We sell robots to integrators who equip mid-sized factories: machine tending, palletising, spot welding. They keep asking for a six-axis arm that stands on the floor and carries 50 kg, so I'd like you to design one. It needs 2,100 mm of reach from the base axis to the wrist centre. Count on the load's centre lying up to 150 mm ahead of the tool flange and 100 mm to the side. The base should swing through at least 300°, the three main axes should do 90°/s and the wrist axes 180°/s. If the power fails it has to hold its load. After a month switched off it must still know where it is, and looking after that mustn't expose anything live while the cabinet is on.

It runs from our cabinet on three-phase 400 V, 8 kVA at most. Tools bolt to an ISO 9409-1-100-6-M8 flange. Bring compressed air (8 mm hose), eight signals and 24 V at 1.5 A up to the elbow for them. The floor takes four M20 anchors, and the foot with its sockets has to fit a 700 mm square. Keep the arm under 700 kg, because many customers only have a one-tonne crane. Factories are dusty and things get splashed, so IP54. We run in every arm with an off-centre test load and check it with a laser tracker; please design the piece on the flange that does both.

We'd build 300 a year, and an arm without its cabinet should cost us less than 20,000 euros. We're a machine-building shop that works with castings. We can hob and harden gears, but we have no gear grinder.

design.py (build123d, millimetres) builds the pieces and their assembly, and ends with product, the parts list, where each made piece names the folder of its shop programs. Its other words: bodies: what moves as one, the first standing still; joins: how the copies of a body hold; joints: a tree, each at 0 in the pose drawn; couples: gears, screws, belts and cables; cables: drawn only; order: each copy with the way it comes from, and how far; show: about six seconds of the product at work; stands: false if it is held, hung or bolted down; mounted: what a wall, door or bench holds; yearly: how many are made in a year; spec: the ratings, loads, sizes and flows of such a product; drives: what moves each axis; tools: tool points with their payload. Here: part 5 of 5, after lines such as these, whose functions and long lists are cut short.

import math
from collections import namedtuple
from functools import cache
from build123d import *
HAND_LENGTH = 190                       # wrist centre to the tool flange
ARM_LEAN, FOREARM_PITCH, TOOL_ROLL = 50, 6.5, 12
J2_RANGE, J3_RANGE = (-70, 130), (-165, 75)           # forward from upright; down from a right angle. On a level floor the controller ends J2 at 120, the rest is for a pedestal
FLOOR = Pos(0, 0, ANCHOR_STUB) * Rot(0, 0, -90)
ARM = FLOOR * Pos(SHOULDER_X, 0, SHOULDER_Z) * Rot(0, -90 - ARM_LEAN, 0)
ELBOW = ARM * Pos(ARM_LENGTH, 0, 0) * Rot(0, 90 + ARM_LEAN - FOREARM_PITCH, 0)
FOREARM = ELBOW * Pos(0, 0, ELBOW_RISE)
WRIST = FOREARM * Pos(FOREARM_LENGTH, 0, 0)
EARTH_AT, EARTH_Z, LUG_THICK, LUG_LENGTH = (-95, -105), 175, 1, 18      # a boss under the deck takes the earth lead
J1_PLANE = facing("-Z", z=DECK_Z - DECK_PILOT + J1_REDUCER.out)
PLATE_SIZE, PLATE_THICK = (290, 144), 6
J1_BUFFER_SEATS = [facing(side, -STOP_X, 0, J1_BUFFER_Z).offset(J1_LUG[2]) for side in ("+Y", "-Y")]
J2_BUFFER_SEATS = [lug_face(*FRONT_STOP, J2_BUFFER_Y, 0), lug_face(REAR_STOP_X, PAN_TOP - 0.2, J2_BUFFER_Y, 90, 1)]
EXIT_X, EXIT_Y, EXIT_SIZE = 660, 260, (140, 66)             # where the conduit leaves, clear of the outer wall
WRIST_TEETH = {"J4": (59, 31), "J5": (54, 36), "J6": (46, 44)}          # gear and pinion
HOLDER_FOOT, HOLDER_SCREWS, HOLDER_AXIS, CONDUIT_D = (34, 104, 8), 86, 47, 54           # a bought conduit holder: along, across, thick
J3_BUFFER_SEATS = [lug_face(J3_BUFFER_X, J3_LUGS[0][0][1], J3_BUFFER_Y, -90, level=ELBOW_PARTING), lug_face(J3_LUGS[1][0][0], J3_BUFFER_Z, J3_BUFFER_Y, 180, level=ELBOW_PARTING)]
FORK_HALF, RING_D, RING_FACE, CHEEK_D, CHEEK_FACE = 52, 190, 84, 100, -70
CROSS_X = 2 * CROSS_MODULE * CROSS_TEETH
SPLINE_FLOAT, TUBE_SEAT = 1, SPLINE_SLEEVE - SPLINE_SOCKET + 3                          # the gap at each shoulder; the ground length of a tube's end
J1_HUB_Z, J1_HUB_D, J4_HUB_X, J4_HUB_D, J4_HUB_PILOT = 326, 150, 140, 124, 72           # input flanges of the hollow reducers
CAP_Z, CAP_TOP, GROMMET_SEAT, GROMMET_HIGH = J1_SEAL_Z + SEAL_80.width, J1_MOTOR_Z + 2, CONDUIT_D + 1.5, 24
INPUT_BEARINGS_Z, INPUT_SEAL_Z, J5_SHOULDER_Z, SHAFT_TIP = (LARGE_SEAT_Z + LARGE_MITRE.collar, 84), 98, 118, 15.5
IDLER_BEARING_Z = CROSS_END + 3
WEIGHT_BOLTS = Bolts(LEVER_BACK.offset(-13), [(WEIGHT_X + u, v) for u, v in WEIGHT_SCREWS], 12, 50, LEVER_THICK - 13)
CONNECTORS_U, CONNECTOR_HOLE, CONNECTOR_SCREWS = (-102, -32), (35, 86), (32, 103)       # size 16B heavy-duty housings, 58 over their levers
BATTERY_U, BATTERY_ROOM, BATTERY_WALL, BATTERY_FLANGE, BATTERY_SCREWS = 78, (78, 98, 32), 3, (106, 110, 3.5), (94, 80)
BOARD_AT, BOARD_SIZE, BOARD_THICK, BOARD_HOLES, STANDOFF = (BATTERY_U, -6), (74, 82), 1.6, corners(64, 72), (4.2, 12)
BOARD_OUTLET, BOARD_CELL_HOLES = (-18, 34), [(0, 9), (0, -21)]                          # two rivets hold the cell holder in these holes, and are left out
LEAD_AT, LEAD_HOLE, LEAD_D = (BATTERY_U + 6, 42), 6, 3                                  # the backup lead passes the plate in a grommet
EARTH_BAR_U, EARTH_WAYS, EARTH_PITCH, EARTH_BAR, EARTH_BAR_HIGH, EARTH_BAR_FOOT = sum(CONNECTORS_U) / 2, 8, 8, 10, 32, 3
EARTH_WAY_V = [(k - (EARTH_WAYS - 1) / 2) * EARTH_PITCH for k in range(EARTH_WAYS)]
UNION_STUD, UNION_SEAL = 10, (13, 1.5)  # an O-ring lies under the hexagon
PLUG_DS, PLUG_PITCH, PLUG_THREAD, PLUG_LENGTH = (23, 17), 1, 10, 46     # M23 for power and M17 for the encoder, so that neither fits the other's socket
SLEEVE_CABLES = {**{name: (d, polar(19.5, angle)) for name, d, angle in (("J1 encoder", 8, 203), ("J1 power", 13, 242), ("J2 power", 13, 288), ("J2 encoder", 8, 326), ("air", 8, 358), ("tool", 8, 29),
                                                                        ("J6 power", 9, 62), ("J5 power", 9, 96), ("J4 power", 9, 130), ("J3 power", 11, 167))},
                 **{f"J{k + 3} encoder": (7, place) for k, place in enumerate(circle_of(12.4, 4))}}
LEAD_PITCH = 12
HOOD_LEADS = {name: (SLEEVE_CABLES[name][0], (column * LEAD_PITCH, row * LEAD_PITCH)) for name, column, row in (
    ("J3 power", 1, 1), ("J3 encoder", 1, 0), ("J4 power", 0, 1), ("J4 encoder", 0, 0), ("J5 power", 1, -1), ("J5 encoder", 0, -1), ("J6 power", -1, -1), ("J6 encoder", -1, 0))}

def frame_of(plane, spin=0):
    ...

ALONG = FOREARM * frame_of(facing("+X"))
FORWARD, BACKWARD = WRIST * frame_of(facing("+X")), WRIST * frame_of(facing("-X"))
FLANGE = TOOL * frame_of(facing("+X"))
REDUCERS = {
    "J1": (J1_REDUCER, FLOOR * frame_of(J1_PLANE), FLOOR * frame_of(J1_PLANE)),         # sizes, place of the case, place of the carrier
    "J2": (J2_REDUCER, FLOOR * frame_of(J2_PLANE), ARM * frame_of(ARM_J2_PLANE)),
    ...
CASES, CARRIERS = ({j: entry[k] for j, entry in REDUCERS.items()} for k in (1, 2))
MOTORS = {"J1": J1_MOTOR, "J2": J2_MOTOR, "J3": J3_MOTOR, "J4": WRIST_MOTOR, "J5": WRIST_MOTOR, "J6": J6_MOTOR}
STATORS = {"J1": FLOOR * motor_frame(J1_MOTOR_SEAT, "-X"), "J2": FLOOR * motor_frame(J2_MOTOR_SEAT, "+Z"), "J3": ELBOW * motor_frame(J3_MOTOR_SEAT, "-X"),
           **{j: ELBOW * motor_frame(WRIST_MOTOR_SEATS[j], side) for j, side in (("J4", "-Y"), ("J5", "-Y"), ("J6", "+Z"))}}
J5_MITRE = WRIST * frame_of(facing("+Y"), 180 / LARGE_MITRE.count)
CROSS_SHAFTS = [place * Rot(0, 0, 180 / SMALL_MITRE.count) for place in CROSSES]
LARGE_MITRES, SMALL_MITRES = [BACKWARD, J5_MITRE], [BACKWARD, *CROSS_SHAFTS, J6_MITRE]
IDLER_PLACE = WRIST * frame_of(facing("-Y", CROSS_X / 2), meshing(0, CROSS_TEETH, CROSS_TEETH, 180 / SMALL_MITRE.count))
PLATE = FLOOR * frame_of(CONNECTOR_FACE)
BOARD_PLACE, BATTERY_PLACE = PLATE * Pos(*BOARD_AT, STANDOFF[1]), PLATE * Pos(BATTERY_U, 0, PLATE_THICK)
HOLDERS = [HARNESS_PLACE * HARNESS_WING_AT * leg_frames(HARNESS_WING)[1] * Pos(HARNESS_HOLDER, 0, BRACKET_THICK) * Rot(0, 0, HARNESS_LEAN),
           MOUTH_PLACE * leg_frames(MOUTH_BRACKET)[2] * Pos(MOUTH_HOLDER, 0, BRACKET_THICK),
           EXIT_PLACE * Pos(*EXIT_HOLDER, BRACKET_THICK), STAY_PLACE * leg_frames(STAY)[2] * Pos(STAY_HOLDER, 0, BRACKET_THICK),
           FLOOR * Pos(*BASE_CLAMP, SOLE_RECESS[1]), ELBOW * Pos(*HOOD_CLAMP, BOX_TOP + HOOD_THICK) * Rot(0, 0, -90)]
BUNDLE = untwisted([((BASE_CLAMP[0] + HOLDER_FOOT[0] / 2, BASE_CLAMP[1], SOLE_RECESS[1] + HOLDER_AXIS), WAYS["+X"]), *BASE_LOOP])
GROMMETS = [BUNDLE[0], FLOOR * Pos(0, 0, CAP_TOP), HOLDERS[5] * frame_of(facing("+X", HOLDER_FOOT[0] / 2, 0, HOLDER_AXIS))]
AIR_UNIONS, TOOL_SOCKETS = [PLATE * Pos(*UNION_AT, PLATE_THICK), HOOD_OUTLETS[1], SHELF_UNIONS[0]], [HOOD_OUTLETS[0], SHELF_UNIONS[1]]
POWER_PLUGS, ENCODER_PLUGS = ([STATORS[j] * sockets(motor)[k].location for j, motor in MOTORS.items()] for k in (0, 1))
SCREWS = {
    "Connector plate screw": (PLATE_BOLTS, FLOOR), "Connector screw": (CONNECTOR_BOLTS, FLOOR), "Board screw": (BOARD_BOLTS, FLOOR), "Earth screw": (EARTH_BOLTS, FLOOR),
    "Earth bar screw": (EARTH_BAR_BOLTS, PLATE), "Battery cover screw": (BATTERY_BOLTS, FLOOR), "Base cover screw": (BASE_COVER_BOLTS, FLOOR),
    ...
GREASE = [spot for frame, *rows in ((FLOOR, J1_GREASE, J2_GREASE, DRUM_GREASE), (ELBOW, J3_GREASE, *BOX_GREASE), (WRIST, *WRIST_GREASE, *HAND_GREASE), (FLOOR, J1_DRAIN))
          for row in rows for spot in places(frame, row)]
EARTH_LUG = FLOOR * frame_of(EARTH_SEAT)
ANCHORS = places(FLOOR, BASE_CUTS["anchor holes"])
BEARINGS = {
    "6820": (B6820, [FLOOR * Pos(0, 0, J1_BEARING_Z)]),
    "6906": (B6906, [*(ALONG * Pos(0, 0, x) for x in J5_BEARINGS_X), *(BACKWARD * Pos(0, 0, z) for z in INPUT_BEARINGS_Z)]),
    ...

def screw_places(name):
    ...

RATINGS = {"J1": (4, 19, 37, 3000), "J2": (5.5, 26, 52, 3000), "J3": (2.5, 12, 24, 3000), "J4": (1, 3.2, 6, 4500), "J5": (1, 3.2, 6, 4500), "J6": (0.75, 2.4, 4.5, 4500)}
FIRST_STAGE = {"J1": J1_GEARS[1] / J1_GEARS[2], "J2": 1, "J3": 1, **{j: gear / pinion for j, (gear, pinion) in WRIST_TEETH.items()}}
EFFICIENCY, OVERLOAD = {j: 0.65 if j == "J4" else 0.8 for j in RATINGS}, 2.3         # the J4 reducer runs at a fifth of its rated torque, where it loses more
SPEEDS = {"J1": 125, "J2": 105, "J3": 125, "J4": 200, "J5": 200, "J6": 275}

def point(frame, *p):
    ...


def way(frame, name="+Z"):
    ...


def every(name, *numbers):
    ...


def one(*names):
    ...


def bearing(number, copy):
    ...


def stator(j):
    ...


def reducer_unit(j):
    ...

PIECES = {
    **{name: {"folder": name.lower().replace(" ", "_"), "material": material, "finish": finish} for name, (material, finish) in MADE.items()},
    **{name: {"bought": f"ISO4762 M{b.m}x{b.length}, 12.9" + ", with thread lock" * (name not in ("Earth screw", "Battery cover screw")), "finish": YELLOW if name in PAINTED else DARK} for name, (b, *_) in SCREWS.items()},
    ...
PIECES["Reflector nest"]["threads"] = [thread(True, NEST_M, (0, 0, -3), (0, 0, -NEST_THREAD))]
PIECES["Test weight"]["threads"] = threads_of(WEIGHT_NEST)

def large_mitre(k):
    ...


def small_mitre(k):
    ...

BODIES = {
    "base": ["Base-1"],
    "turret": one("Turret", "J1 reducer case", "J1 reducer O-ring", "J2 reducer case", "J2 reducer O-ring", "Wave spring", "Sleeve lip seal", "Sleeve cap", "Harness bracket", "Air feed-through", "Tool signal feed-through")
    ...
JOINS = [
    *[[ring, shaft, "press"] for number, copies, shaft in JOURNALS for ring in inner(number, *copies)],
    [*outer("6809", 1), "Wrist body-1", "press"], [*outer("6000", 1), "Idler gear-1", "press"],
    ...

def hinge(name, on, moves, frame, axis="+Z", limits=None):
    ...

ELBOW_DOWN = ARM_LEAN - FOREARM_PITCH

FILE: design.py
JOINTS = [
    hinge("J1", "base", "turret", FLOOR * Pos(0, 0, J1_PLANE.origin.Z), "+Z", [-170, 170]),
    hinge("J2", "turret", "lower arm", CASES["J2"], "+Z", [ARM_LEAN + end for end in J2_RANGE]),
    hinge("J3", "lower arm", "elbow", CASES["J3"], "+Z", [end - ELBOW_DOWN for end in J3_RANGE]),
    hinge("J4", "elbow", "forearm", CASES["J4"], "+Z", [-360, 360]),
    hinge("J5", "forearm", "hand", WRIST, "+Y", [-120, 120]),
    hinge("J6", "hand", "flange", CASES["J6"], "+Z", [-360 - TOOL_ROLL, 360 - TOOL_ROLL]),
    hinge("J1 gear", "turret", "J1 gear", FLOOR * Pos(0, 0, J1_HUB_Z)),
    hinge("J4 gear", "elbow", "J4 gear", CASES["J4"]),
    *[hinge(f"{j} rotor", "turret" if j in ("J1", "J2") else "elbow", f"{j} rotor", STATORS[j]) for j in MOTORS],
    # The J5 shaft runs in the J4 gear and in the forearm, and the J6 shaft runs in the J5 shaft. Their angles count from the elbow
    hinge("J5 shaft", "elbow", "J5 shaft", WRIST * Pos(-INPUT_BEARINGS_Z[0], 0, 0), "+X"),
    hinge("J5 input", "forearm", "J5 input", WRIST * Pos(0, RING_FACE, 0), "+Y"),
    hinge("J6 shaft", "elbow", "J6 shaft", WRIST * Pos(-INPUT_BEARINGS_Z[0], 0, 0), "+X"),
    hinge("first cross shaft", "hand", "first cross shaft", WRIST * Pos(0, CHEEK_FACE, 0), "+Y"),
    hinge("idler", "hand", "idler", WRIST * Pos(CROSS_X / 2, -IDLER_BEARING_Z, 0), "+Y"),
    hinge("second cross shaft", "hand", "second cross shaft", WRIST * Pos(CROSS_X, CHEEK_FACE, 0), "+Y"),
    hinge("J6 input", "hand", "J6 input", CASES["J6"]),
]


def couple(follows, drive, ratio, follower, driver):
    return {"follows": follows, "drive": drive, "ratio": ratio, "between": [follower, driver]}


def reduced(follows, j):
    """On J1, J3 and J5 the carrier stands and the case turns, against the input."""
    sign, output = (-1, "case") if j in ("J1", "J3", "J5") else (1, "carrier")
    return {**couple(follows, j, sign * REDUCERS[j][0].ratio, f"{j} reducer input-1", f"{j} reducer {output}-1"), "unit": True}


# The wrist is a differential: its mitre gears roll on each other as J4 and J5 turn, and the controller turns the J5 and J6 motors to make up for it.
# So the J5 shaft turns once more with each turn of J4, and the J6 shaft with each turn of J4 and of J5. Each couple gives the main term alone
COUPLES = [
    reduced("J1 gear", "J1"), couple("J1 rotor", "J1 gear", FIRST_STAGE["J1"], "J1 pinion-1", "J1 centre gear-1"),
    reduced("J2 rotor", "J2"), reduced("J3 rotor", "J3"),
    reduced("J4 gear", "J4"), couple("J4 rotor", "J4 gear", -FIRST_STAGE["J4"], "J4 pinion-1", "J4 centre gear-1"),
    reduced("J5 input", "J5"), couple("J5 shaft", "J5 input", 1, "Large mitre gear-1", "Large mitre gear-2"),
    couple("J5 rotor", "J5 shaft", -FIRST_STAGE["J5"], "J5 pinion-1", "J5 gear shaft-1"),
    reduced("J6 input", "J6"), couple("second cross shaft", "J6 input", 1, "Small mitre gear-3", "Small mitre gear-4"),
    couple("idler", "second cross shaft", -1, "Idler gear-1", "Cross gear shaft-2"), couple("first cross shaft", "idler", -1, "Cross gear shaft-1", "Idler gear-1"),
    couple("J6 shaft", "first cross shaft", -1, "Small mitre gear-1", "Small mitre gear-2"),
    couple("J6 rotor", "J6 shaft", -FIRST_STAGE["J6"], "J6 pinion-1", "J6 gear shaft-1"),
]


def drive(j):
    # The J6 motor turns with J4 as well as with J5
    rated = round(RATINGS[j][1] * FIRST_STAGE[j] * REDUCERS[j][0].ratio * EFFICIENCY[j])
    return {"joint": j, "by": one(f"{j} motor", f"{j} rotor"), "rated": rated, "peak": round(rated * OVERLOAD), "speed": SPEEDS[j], "brake": True, **{"J5": {"with": "J4"}, "J6": {"with": "J5"}}.get(j, {})}


# ---------------------------------------------------------------- order of assembly
def put(copies, frame=None, side="+Z", travel=0):
    step = {"put": [copies] if isinstance(copies, str) else copies}
    return {**step, "from": way(frame, side), "travel": travel} if frame else step


def screw_in(name, *numbers):
    return put(every(name, *numbers), screw_places(name)[numbers[0] - 1 if numbers else 0], "+Z", SCREWS[name][0].length + 3)


def screw_in_halves(name):
    """Screws round a tube come from above and from below."""
    spots, copies = screw_places(name), every(name)
    middle, back = sum(spot.position.Z for spot in spots) / len(spots), [(SCREWS[name][0].length + 3) * v for v in way(spots[0])]
    return [{"put": [copy for copy, spot in zip(copies, spots) if side * (spot.position.Z - middle) > 0], "path": [back, [100 * side * v for v in way(FOREARM)]]} for side in (1, -1)]


def group(name, *steps):
    return {"group": name, "steps": list(steps)}


def reducer_steps(j):
    return put(reducer_unit(j)), put(f"{j} reducer O-ring-1", CASES[j], "-Z", REDUCERS[j][0].back + 60)


def motor_steps(j, ring, washer_copy=None):
    """A motor is made ready on the bench, and goes on with its pinion."""
    pinion = [put(f"{j} pinion-1", STATORS[j], "+Z", 90), put(washer_copy, STATORS[j], "+Z", 30), screw_in(f"{j} pinion screw")] if washer_copy else []
    k = list(MOTORS).index(j)
    return [group(f"{j} drive", put(stator(j) + one(f"{j} rotor")), put(ring, STATORS[j], "+Z", 90), *pinion), put(f"@{j} drive", STATORS[j], "-Z", 130),
            put(every(f"{j} motor screw"), STATORS[j], "-Z", MOTORS[j].length + 40),
            put([f"Motor plug-{k + 1}", f"Encoder plug-{k + 1}"], POWER_PLUGS[k], "+Z", 14)]


def plug_in(*numbers):
    return [put(f"Grease plug-{n}", GREASE[n - 1], "+Z", 12) for n in numbers]


def buffers_on(j, frame, seats):
    return [put(f"{j} buffer-{k}", frame * frame_of(seat), "+Z", 15) for k, seat in enumerate(seats, 1)]


def fitting_steps(copy, place, nut, ring=None):
    return [*[put(f"Union O-ring-{ring}", place, "+Z", 5)] * bool(ring), put(copy, place, "+Z", 12), put(f"Lock nut-{nut}", place, "-Z", 12)]


def first_bearing(name, number, copy, frame, travel):
    """It is pressed against the shaft's collar, and the spacer follows."""
    return put(f"{name} shaft-1"), put(bearing(number, copy), frame, "+Z", travel), put(f"{name} spacer-1", frame, "+Z", travel)


def second_bearing(k, frame, joint, number, tube):
    """It is pressed on by its inner ring as far as the spacer; shims, clip, seal and O-ring follow."""
    d = BEARINGS[number][0].bore
    return [put(copies, frame, "+Z", 60) for copies in (bearing(number, 2 * k), f"Shim pack {d}-{k}", f"Circlip {d}-{k}", f"{joint} shaft seal-{k}", f"{tube} spline O-ring-{k}")]


def nested_shafts(k, frame, j5_shaft, j6_shaft):
    return [put(j5_shaft, frame, "-Z", 100), *second_bearing(k, frame, "J5", "6906", "Outer"), put(j6_shaft, frame, "-Z", 165), *second_bearing(k, frame, "J6", "6802", "Inner")]


def drive_shaft(name):
    return group(f"{name.lower()} drive shaft", put(f"{name} drive tube-1"), put(f"{name} spline sleeve-1", ALONG, "-Z", TUBE_SEAT), put(f"{name} spline sleeve-2", ALONG, "+Z", TUBE_SEAT))


def large_mitre_steps(k):
    (gear, key, screw, shims), place = large_mitre(k), LARGE_MITRES[k - 1]
    return put(shims, place, "-Z", 30), {"put": [key], "path": [[v * size for v in way(place, side)] for side, size in (("+X", 4), ("-Z", 30))]}, put(gear, place, "-Z", 30), put(screw, place, "-X", 12)


def small_mitre_steps(k):
    (gear, key, end_washer, _, shims), place = small_mitre(k), SMALL_MITRES[k - 1]
    return put(shims, place, "-Z", 25), put(key, place, "+X", 8), put(gear, place, "-Z", 25), put(end_washer, place, "-Z", 10), screw_in("Mitre end screw", k)


def holder_group(k):
    place = HOLDERS[k - 1]
    sleeves = [{"put": [f"Holder sleeve-{n}"], "path": [[10 * v for v in way(place)], [20 * v for v in way(place, side)]]} for n, side in ((2 * k - 1, "-Y"), (2 * k, "+Y"))]
    return group(f"holder {k}", put(f"Conduit holder-{k}"), *sleeves)


def holder_steps(k):
    return holder_group(k), put(f"@holder {k}", HOLDERS[k - 1], "+Z", 30), screw_in("Holder screw", 2 * k - 1, 2 * k)


def cross_groups(k):
    shaft = CROSS_SHAFTS[k - 1]
    return [group(f"cross gear {k}", put(f"Cross gear shaft-{k}"), put(bearing("6902", 2 * k), shaft, "-Z", 70), put(f"Cross spacer-{k}", shaft, "-Z", 60)),
            group(f"cross shaft {k}", put(f"Cross cartridge-{k}"), put(f"@cross gear {k}", shaft, "+Z", 70), put(bearing("6902", 2 * k - 1), shaft, "-Z", 30), *small_mitre_steps(k + 1))]


# The base stands on an open trestle until its cover is on. Buffers and set screws go in with thread lock, and the drive tubes' ends are packed with coupling grease.
# The sleeve cap, the cross cartridges and the J4 centre gear get flange sealant.
# The cables are drawn in before the base is closed, and the split grommets are closed round them then; they have no step of their own
ORDER = [
    put("Base-1"), put("Stop post-1", FLOOR, "+Z", 60), put("Stop screw-1", FLOOR, "-X", 15), put("Drain O-ring-1", FLOOR, "+Z", 10), *plug_in(14), put("Earth lug-1", FLOOR, "-Z", 180), screw_in("Earth screw"),
    group("J1 reducer", *reducer_steps("J1"), put("J1 centre gear-1", FLOOR, "+Z", 20), screw_in("J1 gear screw"), put(bearing("6820", 1), FLOOR, "+Z", 20)),
    group("sleeve", put("Cable sleeve-1"), put("Sleeve O-ring-1", FLOOR, "+Z", 220)),
    group("cap", put("Sleeve cap-1"), put("Cable grommet-2", FLOOR, "+Z", 30)),
    group("turret", put("Turret-1"), put("@cap", FLOOR, "-Z", 220), put("Sleeve lip seal-1", FLOOR, "-Z", 170), put("Wave spring-1", FLOOR, "-Z", 160),
          put("@J1 reducer", FLOOR, "-Z", 160), screw_in("J1 case screw"), put("@sleeve", FLOOR, "-Z", 240), screw_in("Sleeve screw")),
    put("@turret", FLOOR, "+Z", 80), screw_in("J1 output screw"), *buffers_on("J1", FLOOR, J1_BUFFER_SEATS), *plug_in(1, 2, 3, 4, 5),
    group("J2 reducer", *reducer_steps("J2")), put("@J2 reducer", FLOOR, "+Y", 180), screw_in("J2 case screw"), *buffers_on("J2", FLOOR, J2_BUFFER_SEATS),
    put("Lower arm-1", FLOOR, "+Y", 60), screw_in("J2 output screw"),
    *motor_steps("J1", "Large motor O-ring-1", "Large end washer-1"), *motor_steps("J2", "Large motor O-ring-2"),
    group("J3 reducer", *reducer_steps("J3")),
    group("J5 gear shaft", *first_bearing("J5 gear", "6906", 1, ALONG, 85)), group("J6 gear shaft", *first_bearing("J6 gear", "6802", 1, ALONG, 135)),
    group("wrist gears", put("J4 centre gear-1"), *nested_shafts(1, ALONG, "@J5 gear shaft", "@J6 gear shaft")),
    group("J4 reducer", *reducer_steps("J4"), put("@wrist gears", ALONG, "-Z", 80), screw_in("J4 gear screw")),
    group("elbow", put("Elbow housing-1"), put("@J3 reducer", ELBOW, "+Y", 150), screw_in("J3 case screw"), *buffers_on("J3", ELBOW, J3_BUFFER_SEATS),
          put("@J4 reducer", ELBOW, "+X", 150), screw_in("J4 case screw"), *plug_in(6, 7, 8, 9)),
    put("@elbow", ELBOW, "-Y", 70), screw_in("J3 output screw"), *motor_steps("J3", "J3 motor O-ring-1"),
    *[step for k, j in enumerate(WRIST_TEETH) for step in motor_steps(j, f"Wrist motor O-ring-{k + 1}", f"Small end washer-{k + 1}")],
    put("Forearm-1", ELBOW, "+X", 20), *screw_in_halves("J4 output screw"),
    drive_shaft("Inner"), put("@inner drive shaft", ELBOW, "+X", 700), drive_shaft("Outer"), put("@outer drive shaft", ELBOW, "+X", 750),
    group("J5 input shaft", *first_bearing("J5 input", "6906", 3, BACKWARD, 90), *large_mitre_steps(1)),
    group("J6 input shaft", *first_bearing("J6 input", "6802", 3, BACKWARD, 150), *small_mitre_steps(1)),
    group("input cartridge", put("Input cartridge-1"), put("Cartridge O-ring-1", BACKWARD, "-Z", 95), *nested_shafts(2, BACKWARD, "@J5 input shaft", "@J6 input shaft")),
    *cross_groups(1), *cross_groups(2),
    group("J5 reducer", *reducer_steps("J5"), put("J5 carrier O-ring-1", J5_MITRE, "-Z", 20), *large_mitre_steps(2)),
    group("J6 reducer", *reducer_steps("J6"), *small_mitre_steps(4)),
    group("idler", put("Idler gear-1"), put(bearing("6000", 1), IDLER_PLACE, "+Z", 14), put("Circlip 26-1", IDLER_PLACE, "+Z", 8)),
    group("wrist", put("Wrist body-1"), put("Wrist dowel-1", WRIST, "-X", 12), put(bearing("6809", 1), WRIST, "-Y", 16), put("Trunnion seal-1", WRIST, "-Y", 8),
          put("@input cartridge", WRIST, "-X", 165), screw_in("Input cartridge screw"), *plug_in(10, 11), put("Tilting housing-1", WRIST, "+X", 160), *plug_in(12, 13),
          put("@J5 reducer", WRIST, "+Y", 70), screw_in("J5 output screw"), put("@J6 reducer", WRIST, "+X", 50), screw_in("J6 case screw"),
          put("Idler pin-1", WRIST, "-Y", 22), put("@cross shaft 1", WRIST, "-Y", 65), put("@cross shaft 2", WRIST, "-Y", 65), screw_in("Cross cartridge screw"),
          put("J5 cover-1", WRIST, "+Y", 25), screw_in("J5 case screw"), put("@idler", WRIST, "-Y", 15),
          put("Circlip 10-1", WRIST, "-Y", 8), put("Cover gasket-1", WRIST, "-Y", 25), put("Gear cover-1", WRIST, "-Y", 25), screw_in("Gear cover screw"),
          put("Tool flange-1", WRIST, "+X", 10), screw_in("Tool flange screw")),
    put("@wrist", WRIST, "+X", 80), *screw_in_halves("Wrist screw"),
    group("harness bracket", put("Harness bracket-1"), *fitting_steps("Air feed-through-1", AIR_UNIONS[2], 3, 3), *fitting_steps("Tool signal feed-through-1", TOOL_SOCKETS[1], 5)),
    put("@harness bracket", FLOOR, "+Y", 70), screw_in("Harness bracket screw"), *holder_steps(1),
    put("Mouth bracket-1", ARM, "+Y", 220), screw_in("Mouth bracket screw"), *holder_steps(2), put("Exit bracket-1", ARM, "+Z", 20), screw_in("Exit bracket screw"), *holder_steps(3),
    put("Conduit stay-1", ELBOW, "+Z", 20), screw_in("Stay screw"), *holder_steps(4),
    group("hood", put("Cable hood-1"), *fitting_steps("Air union-2", AIR_UNIONS[1], 2, 2), *fitting_steps("Tool signal socket-1", TOOL_SOCKETS[0], 4)), put("@hood", ELBOW, "+Z", 20),
    holder_group(6), put("@holder 6", HOLDERS[5], "+X", 70), screw_in("Hood foot screw"), screw_in("Hood screw"), put("Hood grommet-1", GROMMETS[2], "+Z", 55),
    group("connector plate", put("Connector plate-1"), put(every("Standoff", 1, 2, 3, 4), PLATE, "-Z", 15), put(every("Connector gasket", 1, 2), PLATE, "+Z", 5),
          put(one("Power connector", "Signal connector"), PLATE, "+Z", 30), screw_in("Connector screw"), *fitting_steps("Air union-1", AIR_UNIONS[0], 1, 1), put("Battery grommet-1", PLATE, "+Z", 10),
          put("Earth bar-1", PLATE, "-Z", 20), screw_in("Earth bar screw")),
    put("Plate gasket-1", PLATE, "+Z", 10), put("@connector plate", PLATE, "+Z", 50), screw_in("Connector plate screw"), put("Battery board-1", PLATE, "+Z", 20), screw_in("Board screw"),
    put("Battery gasket-1", PLATE, "+Z", 40), put("Battery cover-1", PLATE, "+Z", 40), screw_in("Battery cover screw"),
    holder_group(5), group("base cover", put("Base cover-1"), *holder_steps(5)[1:], put("Cable grommet-1", GROMMETS[0], "+Z", 30)), put("@base cover", FLOOR, "-Z", 110), screw_in("Base cover screw"),
    *[{"put": [f"Anchor {name}-{k}"], "path": [[0, 0, 40], [*point(spot)[:2], 0]]} for name in ("washer", "bolt") for k, spot in enumerate(ANCHORS, 1)],
    put(one("Centring ring", "Tool dowel"), FLANGE, "+Z", 15), put("Load lever-1", FLANGE, "+Z", 20), screw_in("Load lever screw"),
    # The weight's screws come down behind the lever, clear of the hand, and then go forward
    put("Test weight-1", FLANGE, "+Z", 20), {"put": every("Test weight screw"), "path": [[-(WEIGHT_BOLTS.length + 16) * v for v in way(FLANGE)], [250 * v for v in way(WRIST)]]}, put("Reflector nest-1", FLANGE, "+Z", 18),
]

# ---------------------------------------------------------------- cables
# The controller stands in a cabinet of its own (3 x 400 V, 8 kVA) with six drives on one 560 V DC bus, 24 V for the brakes and a two-channel stop circuit that cuts the drives.
# Rails at the power connector: per axis U, V and W from its drive, 400 V, at peak J1 21 A, J2 29 A, J3 14 A, J4 and J5 6 A, J6 5 A; per axis 24 V, 1.3 A at most, from its brake relay.
# These 30 live cores take 30 of its 34 pins: the phases of J1 and J2 the six of 40 A, the other twelve phases and two brakes sixteen of 16 A, four brakes the eight of 10 A.
# Rails at the signal connector: per axis 5 V, 0.2 A and a serial pair for the encoder, and a pair for the thermistor, to its drive; 24 V, 2 A and ten I/O lines for the tool.
# The tool's 24 V and 0 V each take two cores and two pins, from the signal connector through the feed-through to the socket: 14 of the M12's 17 pins.
# Backup rail: 4.5 V, 0.3 mA from the three cells on the battery board, through the signal connector to all six encoders, which warn the controller under 3.1 V.
# Each motor has a power cable (motor and brake; 4 x 2.5 + 2 x 0.75 mm2 on J1 and J2) and an encoder cable (encoder and thermistor), which run without a splice from the connectors to its plugs.
# With the air hose and the tool's cable they are 14, of robot cable for 360 degrees of twist a metre; J1 twists them 170 degrees over the 780 mm and more that are free between the two grommets: 220 a metre.
# The ten for J3 to J6 and the tool go on through the conduit, which ends beside the hood.
# Earth: the power connector's earth contact, a core of each motor's cable and the lead to the base's own screw each have one way of the earth bar, which is screwed to the connector plate.
POWER, SIGNAL, HOSE = "orange rubber", "green rubber", "black plastic"
FRAMES = {"base": FLOOR, "turret": FLOOR, "lower arm": ARM, "elbow": ELBOW}
FAN = 0.55                              # behind a connector the lines stand closer than in the clamp
CONDUIT_START, CONDUIT_END, BOARD_LOOP = 30, (50, 80, 382), (BATTERY_U - 6, 35, 34)
ENTRY_BEND, BEHIND_WING = 70, 44        # the motors' cables turn into the conduit on this radius; air and tool cable pass so far behind the holder's foot


def via(body, place, heading):
    return [body, point(FRAMES[body], *place), way(FRAMES[body], heading if isinstance(heading, str) else tuple(Vector(heading).normalized()))]


def cable(d, finish, *through):
    return {"d": d, "finish": finish, "through": list(through)}


def from_connector(k, across, up):
    return ["base", point(PLATE, CONNECTORS_U[k] + across, -up, PLATE_THICK - 20), way(PLATE, "-Z")]


def through(body, k, place):
    return [[body, point(GROMMETS[k], *place, z), way(GROMMETS[k])] for z in (-GROMMET_HIGH - 4, 4)]


def finish_of(name):
    return {"power": POWER, "encoder": SIGNAL, "air": HOSE, "tool": "grey rubber"}[name.split()[-1]]


def to_clamp(name):
    """From its connector through the clamp in the base. Half way there a cable's sheath begins."""
    place = SLEEVE_CABLES[name][1]
    _, across, up = Vector(point(FLOOR.inverse() * GROMMETS[0], *place, 0)) - Vector(point(FLOOR.inverse() * GROMMETS[0]))
    start = ["base", point(AIR_UNIONS[0], 0, 0, -UNION_STUD), way(PLATE, "-Z")] if name == "air" else from_connector("power" not in name, FAN * across, up)
    clamp = through("base", 0, place)
    first, last = (Vector(point(FLOOR.inverse(), *end[1])) for end in (start, clamp[0]))
    run = last - first
    return [start, via("base", tuple(first + run / 2), (run.X, 1.5 * run.Y, 1.5 * run.Z)), *clamp]


def from_base(name, *onward):
    """On from the clamp, round the loop, up the sleeve and through the cap."""
    d, place = SLEEVE_CABLES[name]
    loop = [["base", point(station, *place, 0), way(station)] for station in BUNDLE[1:]]
    return cable(d, finish_of(name), *to_clamp(name), *loop, *through("turret", 1, place), *onward)


def earth_way(k, side="+X"):
    return ["base", point(PLATE, EARTH_BAR_U - EARTH_BAR / 2, EARTH_WAY_V[k], -EARTH_BAR_HIGH), way(PLATE, side)]


def earth_cores():
    """Each leaves its motor's cable where the sheath ends, behind the power connector."""
    sheaths = sorted((to_clamp(f"{j} power")[1] for j in MOTORS), key=lambda sheath: -sheath[1][2])
    return [cable(3, "yellow rubber", [body, place, [-v for v in heading]], earth_way(k)) for k, (body, place, heading) in enumerate(sheaths, 1)]


def into(body, frame, high):
    return [body, point(frame, 0, 0, high), way(frame, "-Z")]


def to_plug(name):
    joint, kind = name.split()
    return into("turret" if joint in ("J1", "J2") else "elbow", (POWER_PLUGS if kind == "power" else ENCODER_PLUGS)[list(MOTORS).index(joint)], PLUG_LENGTH)


def in_holder(body, k, side, along=0, across=(0, 0)):
    return [body, point(HOLDERS[k], along, across[0], HOLDER_AXIS + across[1]), way(HOLDERS[k], side)]


def to_conduit(name):
    u, v = HOOD_LEADS[name][1]
    return from_base(name, via("turret", (-190 + 0.5 * u, 100 + 0.9 * u, 560 - v), (-1, 0.55, 0)), in_holder("turret", 0, "-Y", CONDUIT_START + ENTRY_BEND - v, (ENTRY_BEND, u)),
                     in_holder("turret", 0, "-X", CONDUIT_START, (v, u)))


def under_shelf(name, fitting, across):
    """From the stud of a feed-through, round the bracket's wing into the conduit."""
    (up, out), behind = across, -HOLDER_AXIS - BEHIND_WING
    return cable(SLEEVE_CABLES[name][0], finish_of(name), into("turret", fitting, -UNION_STUD), in_holder("turret", 0, "+X", CONDUIT_START, (up, behind)),
                 in_holder("turret", 0, "+Z", CONDUIT_START + (out - behind) / 2, (up, (out + behind) / 2)), in_holder("turret", 0, "-X", CONDUIT_START, across))


def from_conduit(u, v):
    x, y, z = CONDUIT_END
    return via("elbow", (x, y + u, z + v), "+X")


def lead(name, *way_points):
    """From the conduit's end, through the clamp under the hood and round the gearbox to a plug."""
    d, place = HOOD_LEADS[name]
    return cable(d, finish_of(name), from_conduit(*place), *through("elbow", 2, place), *(via("elbow", *p) for p in way_points), to_plug(name))


def outlet(name, fitting, up):
    return cable(SLEEVE_CABLES[name][0], finish_of(name), from_conduit(1.75 * LEAD_PITCH, up), ["elbow", point(fitting, 0, 0, -UNION_STUD), way(fitting)])


CABLES = [
    from_base("J1 power", via("turret", (-70, -30, 492), "-X"), via("turret", (-195, -34, 472), "-X"), via("turret", (-250, -110, 462), "-Y"), to_plug("J1 power")),
    from_base("J1 encoder", via("turret", (-70, -12, 480), "-X"), via("turret", (-185, -16, 486), "-X"), via("turret", (-232, -68, 496), "-Y"), to_plug("J1 encoder")),
    from_base("J2 power", via("turret", (8, -72, 484), "-Y"), via("turret", (28, -140, 560), "+Z"), via("turret", (110, -156, 700), (1, 0, 0.2)), to_plug("J2 power")),
    from_base("J2 encoder", via("turret", (22, -56, 470), "-Y"), via("turret", (44, -122, 550), "+Z"), via("turret", (150, -128, 706), "+X"), to_plug("J2 encoder")),
    *map(to_conduit, HOOD_LEADS),
    from_base("air", via("turret", (-24, 36, 486), (-1, 1, 0.2)), via("turret", (-160, 130, 490), (-1, 0.7, -0.1)), into("turret", AIR_UNIONS[2], 28)),
    from_base("tool", via("turret", (-18, 50, 476), (-1, 1, 0.1)), via("turret", (-130, 138, 470), (-1, 0.7, -0.1)), into("turret", TOOL_SOCKETS[1], 22)),
    under_shelf("air", AIR_UNIONS[2], (6, -21)), under_shelf("tool", TOOL_SOCKETS[1], (-6, -21)),
    # With 900 mm between its first two holders, the conduit hangs outside the stop post's path, and clear of base, turret and arm, anywhere in J2's range.
    # The 1600 mm between its last two are its slack for all of J3's range.
    cable(CONDUIT_D, "black plastic", in_holder("turret", 0, "-X", CONDUIT_START), in_holder("turret", 0, "-X", -17), via("turret", (-97, 337, 275), (0.9, 0.25, -0.37)),
          via("turret", (101, 344, 245), (0.95, -0.2, 0.23)), via("turret", (225, 277, 379), (0.13, -0.34, 0.93)), in_holder("lower arm", 1, "+X"),
          via("lower arm", (270, 258, -22), (1, 0.1, 0)), via("lower arm", (470, 268, -20), "+X"), via("lower arm", (EXIT_X, EXIT_Y, 70), (1, 0, 0.8)), via("lower arm", (860, 274, 147), (1, 0, 0.05)),
          in_holder("lower arm", 2, "+X"), via("elbow", (-630, 260, 125), (-0.7, -0.32, 0.64)), via("elbow", (-745, 105, 325), (0.12, -0.71, 0.69)), via("elbow", (-615, -35, 445), (0.9, -0.39, 0.2)),
          in_holder("elbow", 3, "-X"), via("elbow", CONDUIT_END, "+X")),
    lead("J3 power", ((80, -280, 290), (-1, -0.2, -1)), ((-165, -200, 70), (-0.2, 0.2, -1))),
    lead("J3 encoder", ((86, -270, 278), (-1, -0.2, -1)), ((-160, -223, 60), (-0.2, 0.2, -1))),
    lead("J4 power", ((74, -245, 305), (-1, -0.3, -1)), ((-45, -215, 175), (-0.4, 0.2, -1))),
    lead("J4 encoder", ((66, -250, 292), (-1, -0.3, -1)), ((-80, -210, 170), (-0.4, 0.2, -1))),
    lead("J5 power", ((56, -180, 305), (-1, -0.4, -0.7)), ((-45, -195, 245), (-0.5, 0, -1))),
    lead("J5 encoder", ((44, -172, 312), (-1, -0.4, -0.6)), ((-84, -188, 244), (-0.5, 0, -1))),
    lead("J6 power", ((40, -112, 316), (-1, 0, -0.3))),
    lead("J6 encoder", ((20, -126, 328), (-1, 0, -0.3))),
    outlet("air", AIR_UNIONS[1], 6), outlet("tool", TOOL_SOCKETS[0], -6),
    *earth_cores(), cable(4, "yellow rubber", from_connector(0, 13, -32), earth_way(EARTH_WAYS - 1)),
    cable(4, "yellow rubber", earth_way(0, "-X"), via("base", (-210, -104, 118), (1, 0, 0.1)), via("base", (-170, -104, 124), (1, 0, 0.2)), ["base", point(EARTH_LUG, -LUG_LENGTH, 0, 3), way(EARTH_LUG, "+X")]),
    cable(LEAD_D, "red rubber", from_connector(1, 0, -36), via("base", (-232, 24, 44), "+Y"), *(["base", point(PLATE, *LEAD_AT, z), way(PLATE)] for z in (-4, STANDOFF[1] + 8)),
          ["base", point(PLATE, *BOARD_LOOP), way(PLATE, (-0.87, -0.5, 0))], into("base", BOARD_PLACE * Pos(*BOARD_OUTLET), BOARD_THICK + 6)),
]

product = {
    "name": "Six-axis industrial robot arm, 50 kg",
    "yearly": 300,
    "pieces": PIECES,
    "bodies": BODIES,
    "joins": JOINS,
    "joints": JOINTS,
    "couples": COUPLES,
    "drives": [drive(j) for j in MOTORS],
    # The flange is rated for 50 kg. The test piece on it weighs just that, so nothing is added to it here
    "tools": [{"on": "Tool flange-1", "at": point(FLANGE, 0, 0, HAND_LENGTH), "payload_kg": 0}],
    "cables": CABLES,
    "order": ORDER,
    "stands": False,
    "mounted": ["Base-1", *every("Anchor bolt", 1, 2, 3, 4)],
    "show": [{"move": {"J1": 60, "J2": 75, "J3": -25, "J5": 40}, "seconds": 1.5}, {"move": {"J2": 90, "J3": -45, "J5": 35, "J6": 90}, "seconds": 0.8},
             {"move": {"J1": -115, "J2": 55, "J3": -55, "J4": 180, "J5": -60, "J6": -120}, "seconds": 2.2}, {"move": {j: 0 for j in MOTORS}, "seconds": 1.5}],
    "spec": {"grams": 600000, "volts": 400, "watts": 8000, "ip": 54, "mates": [["Tool flange-1", "PCD 100"]]},
}
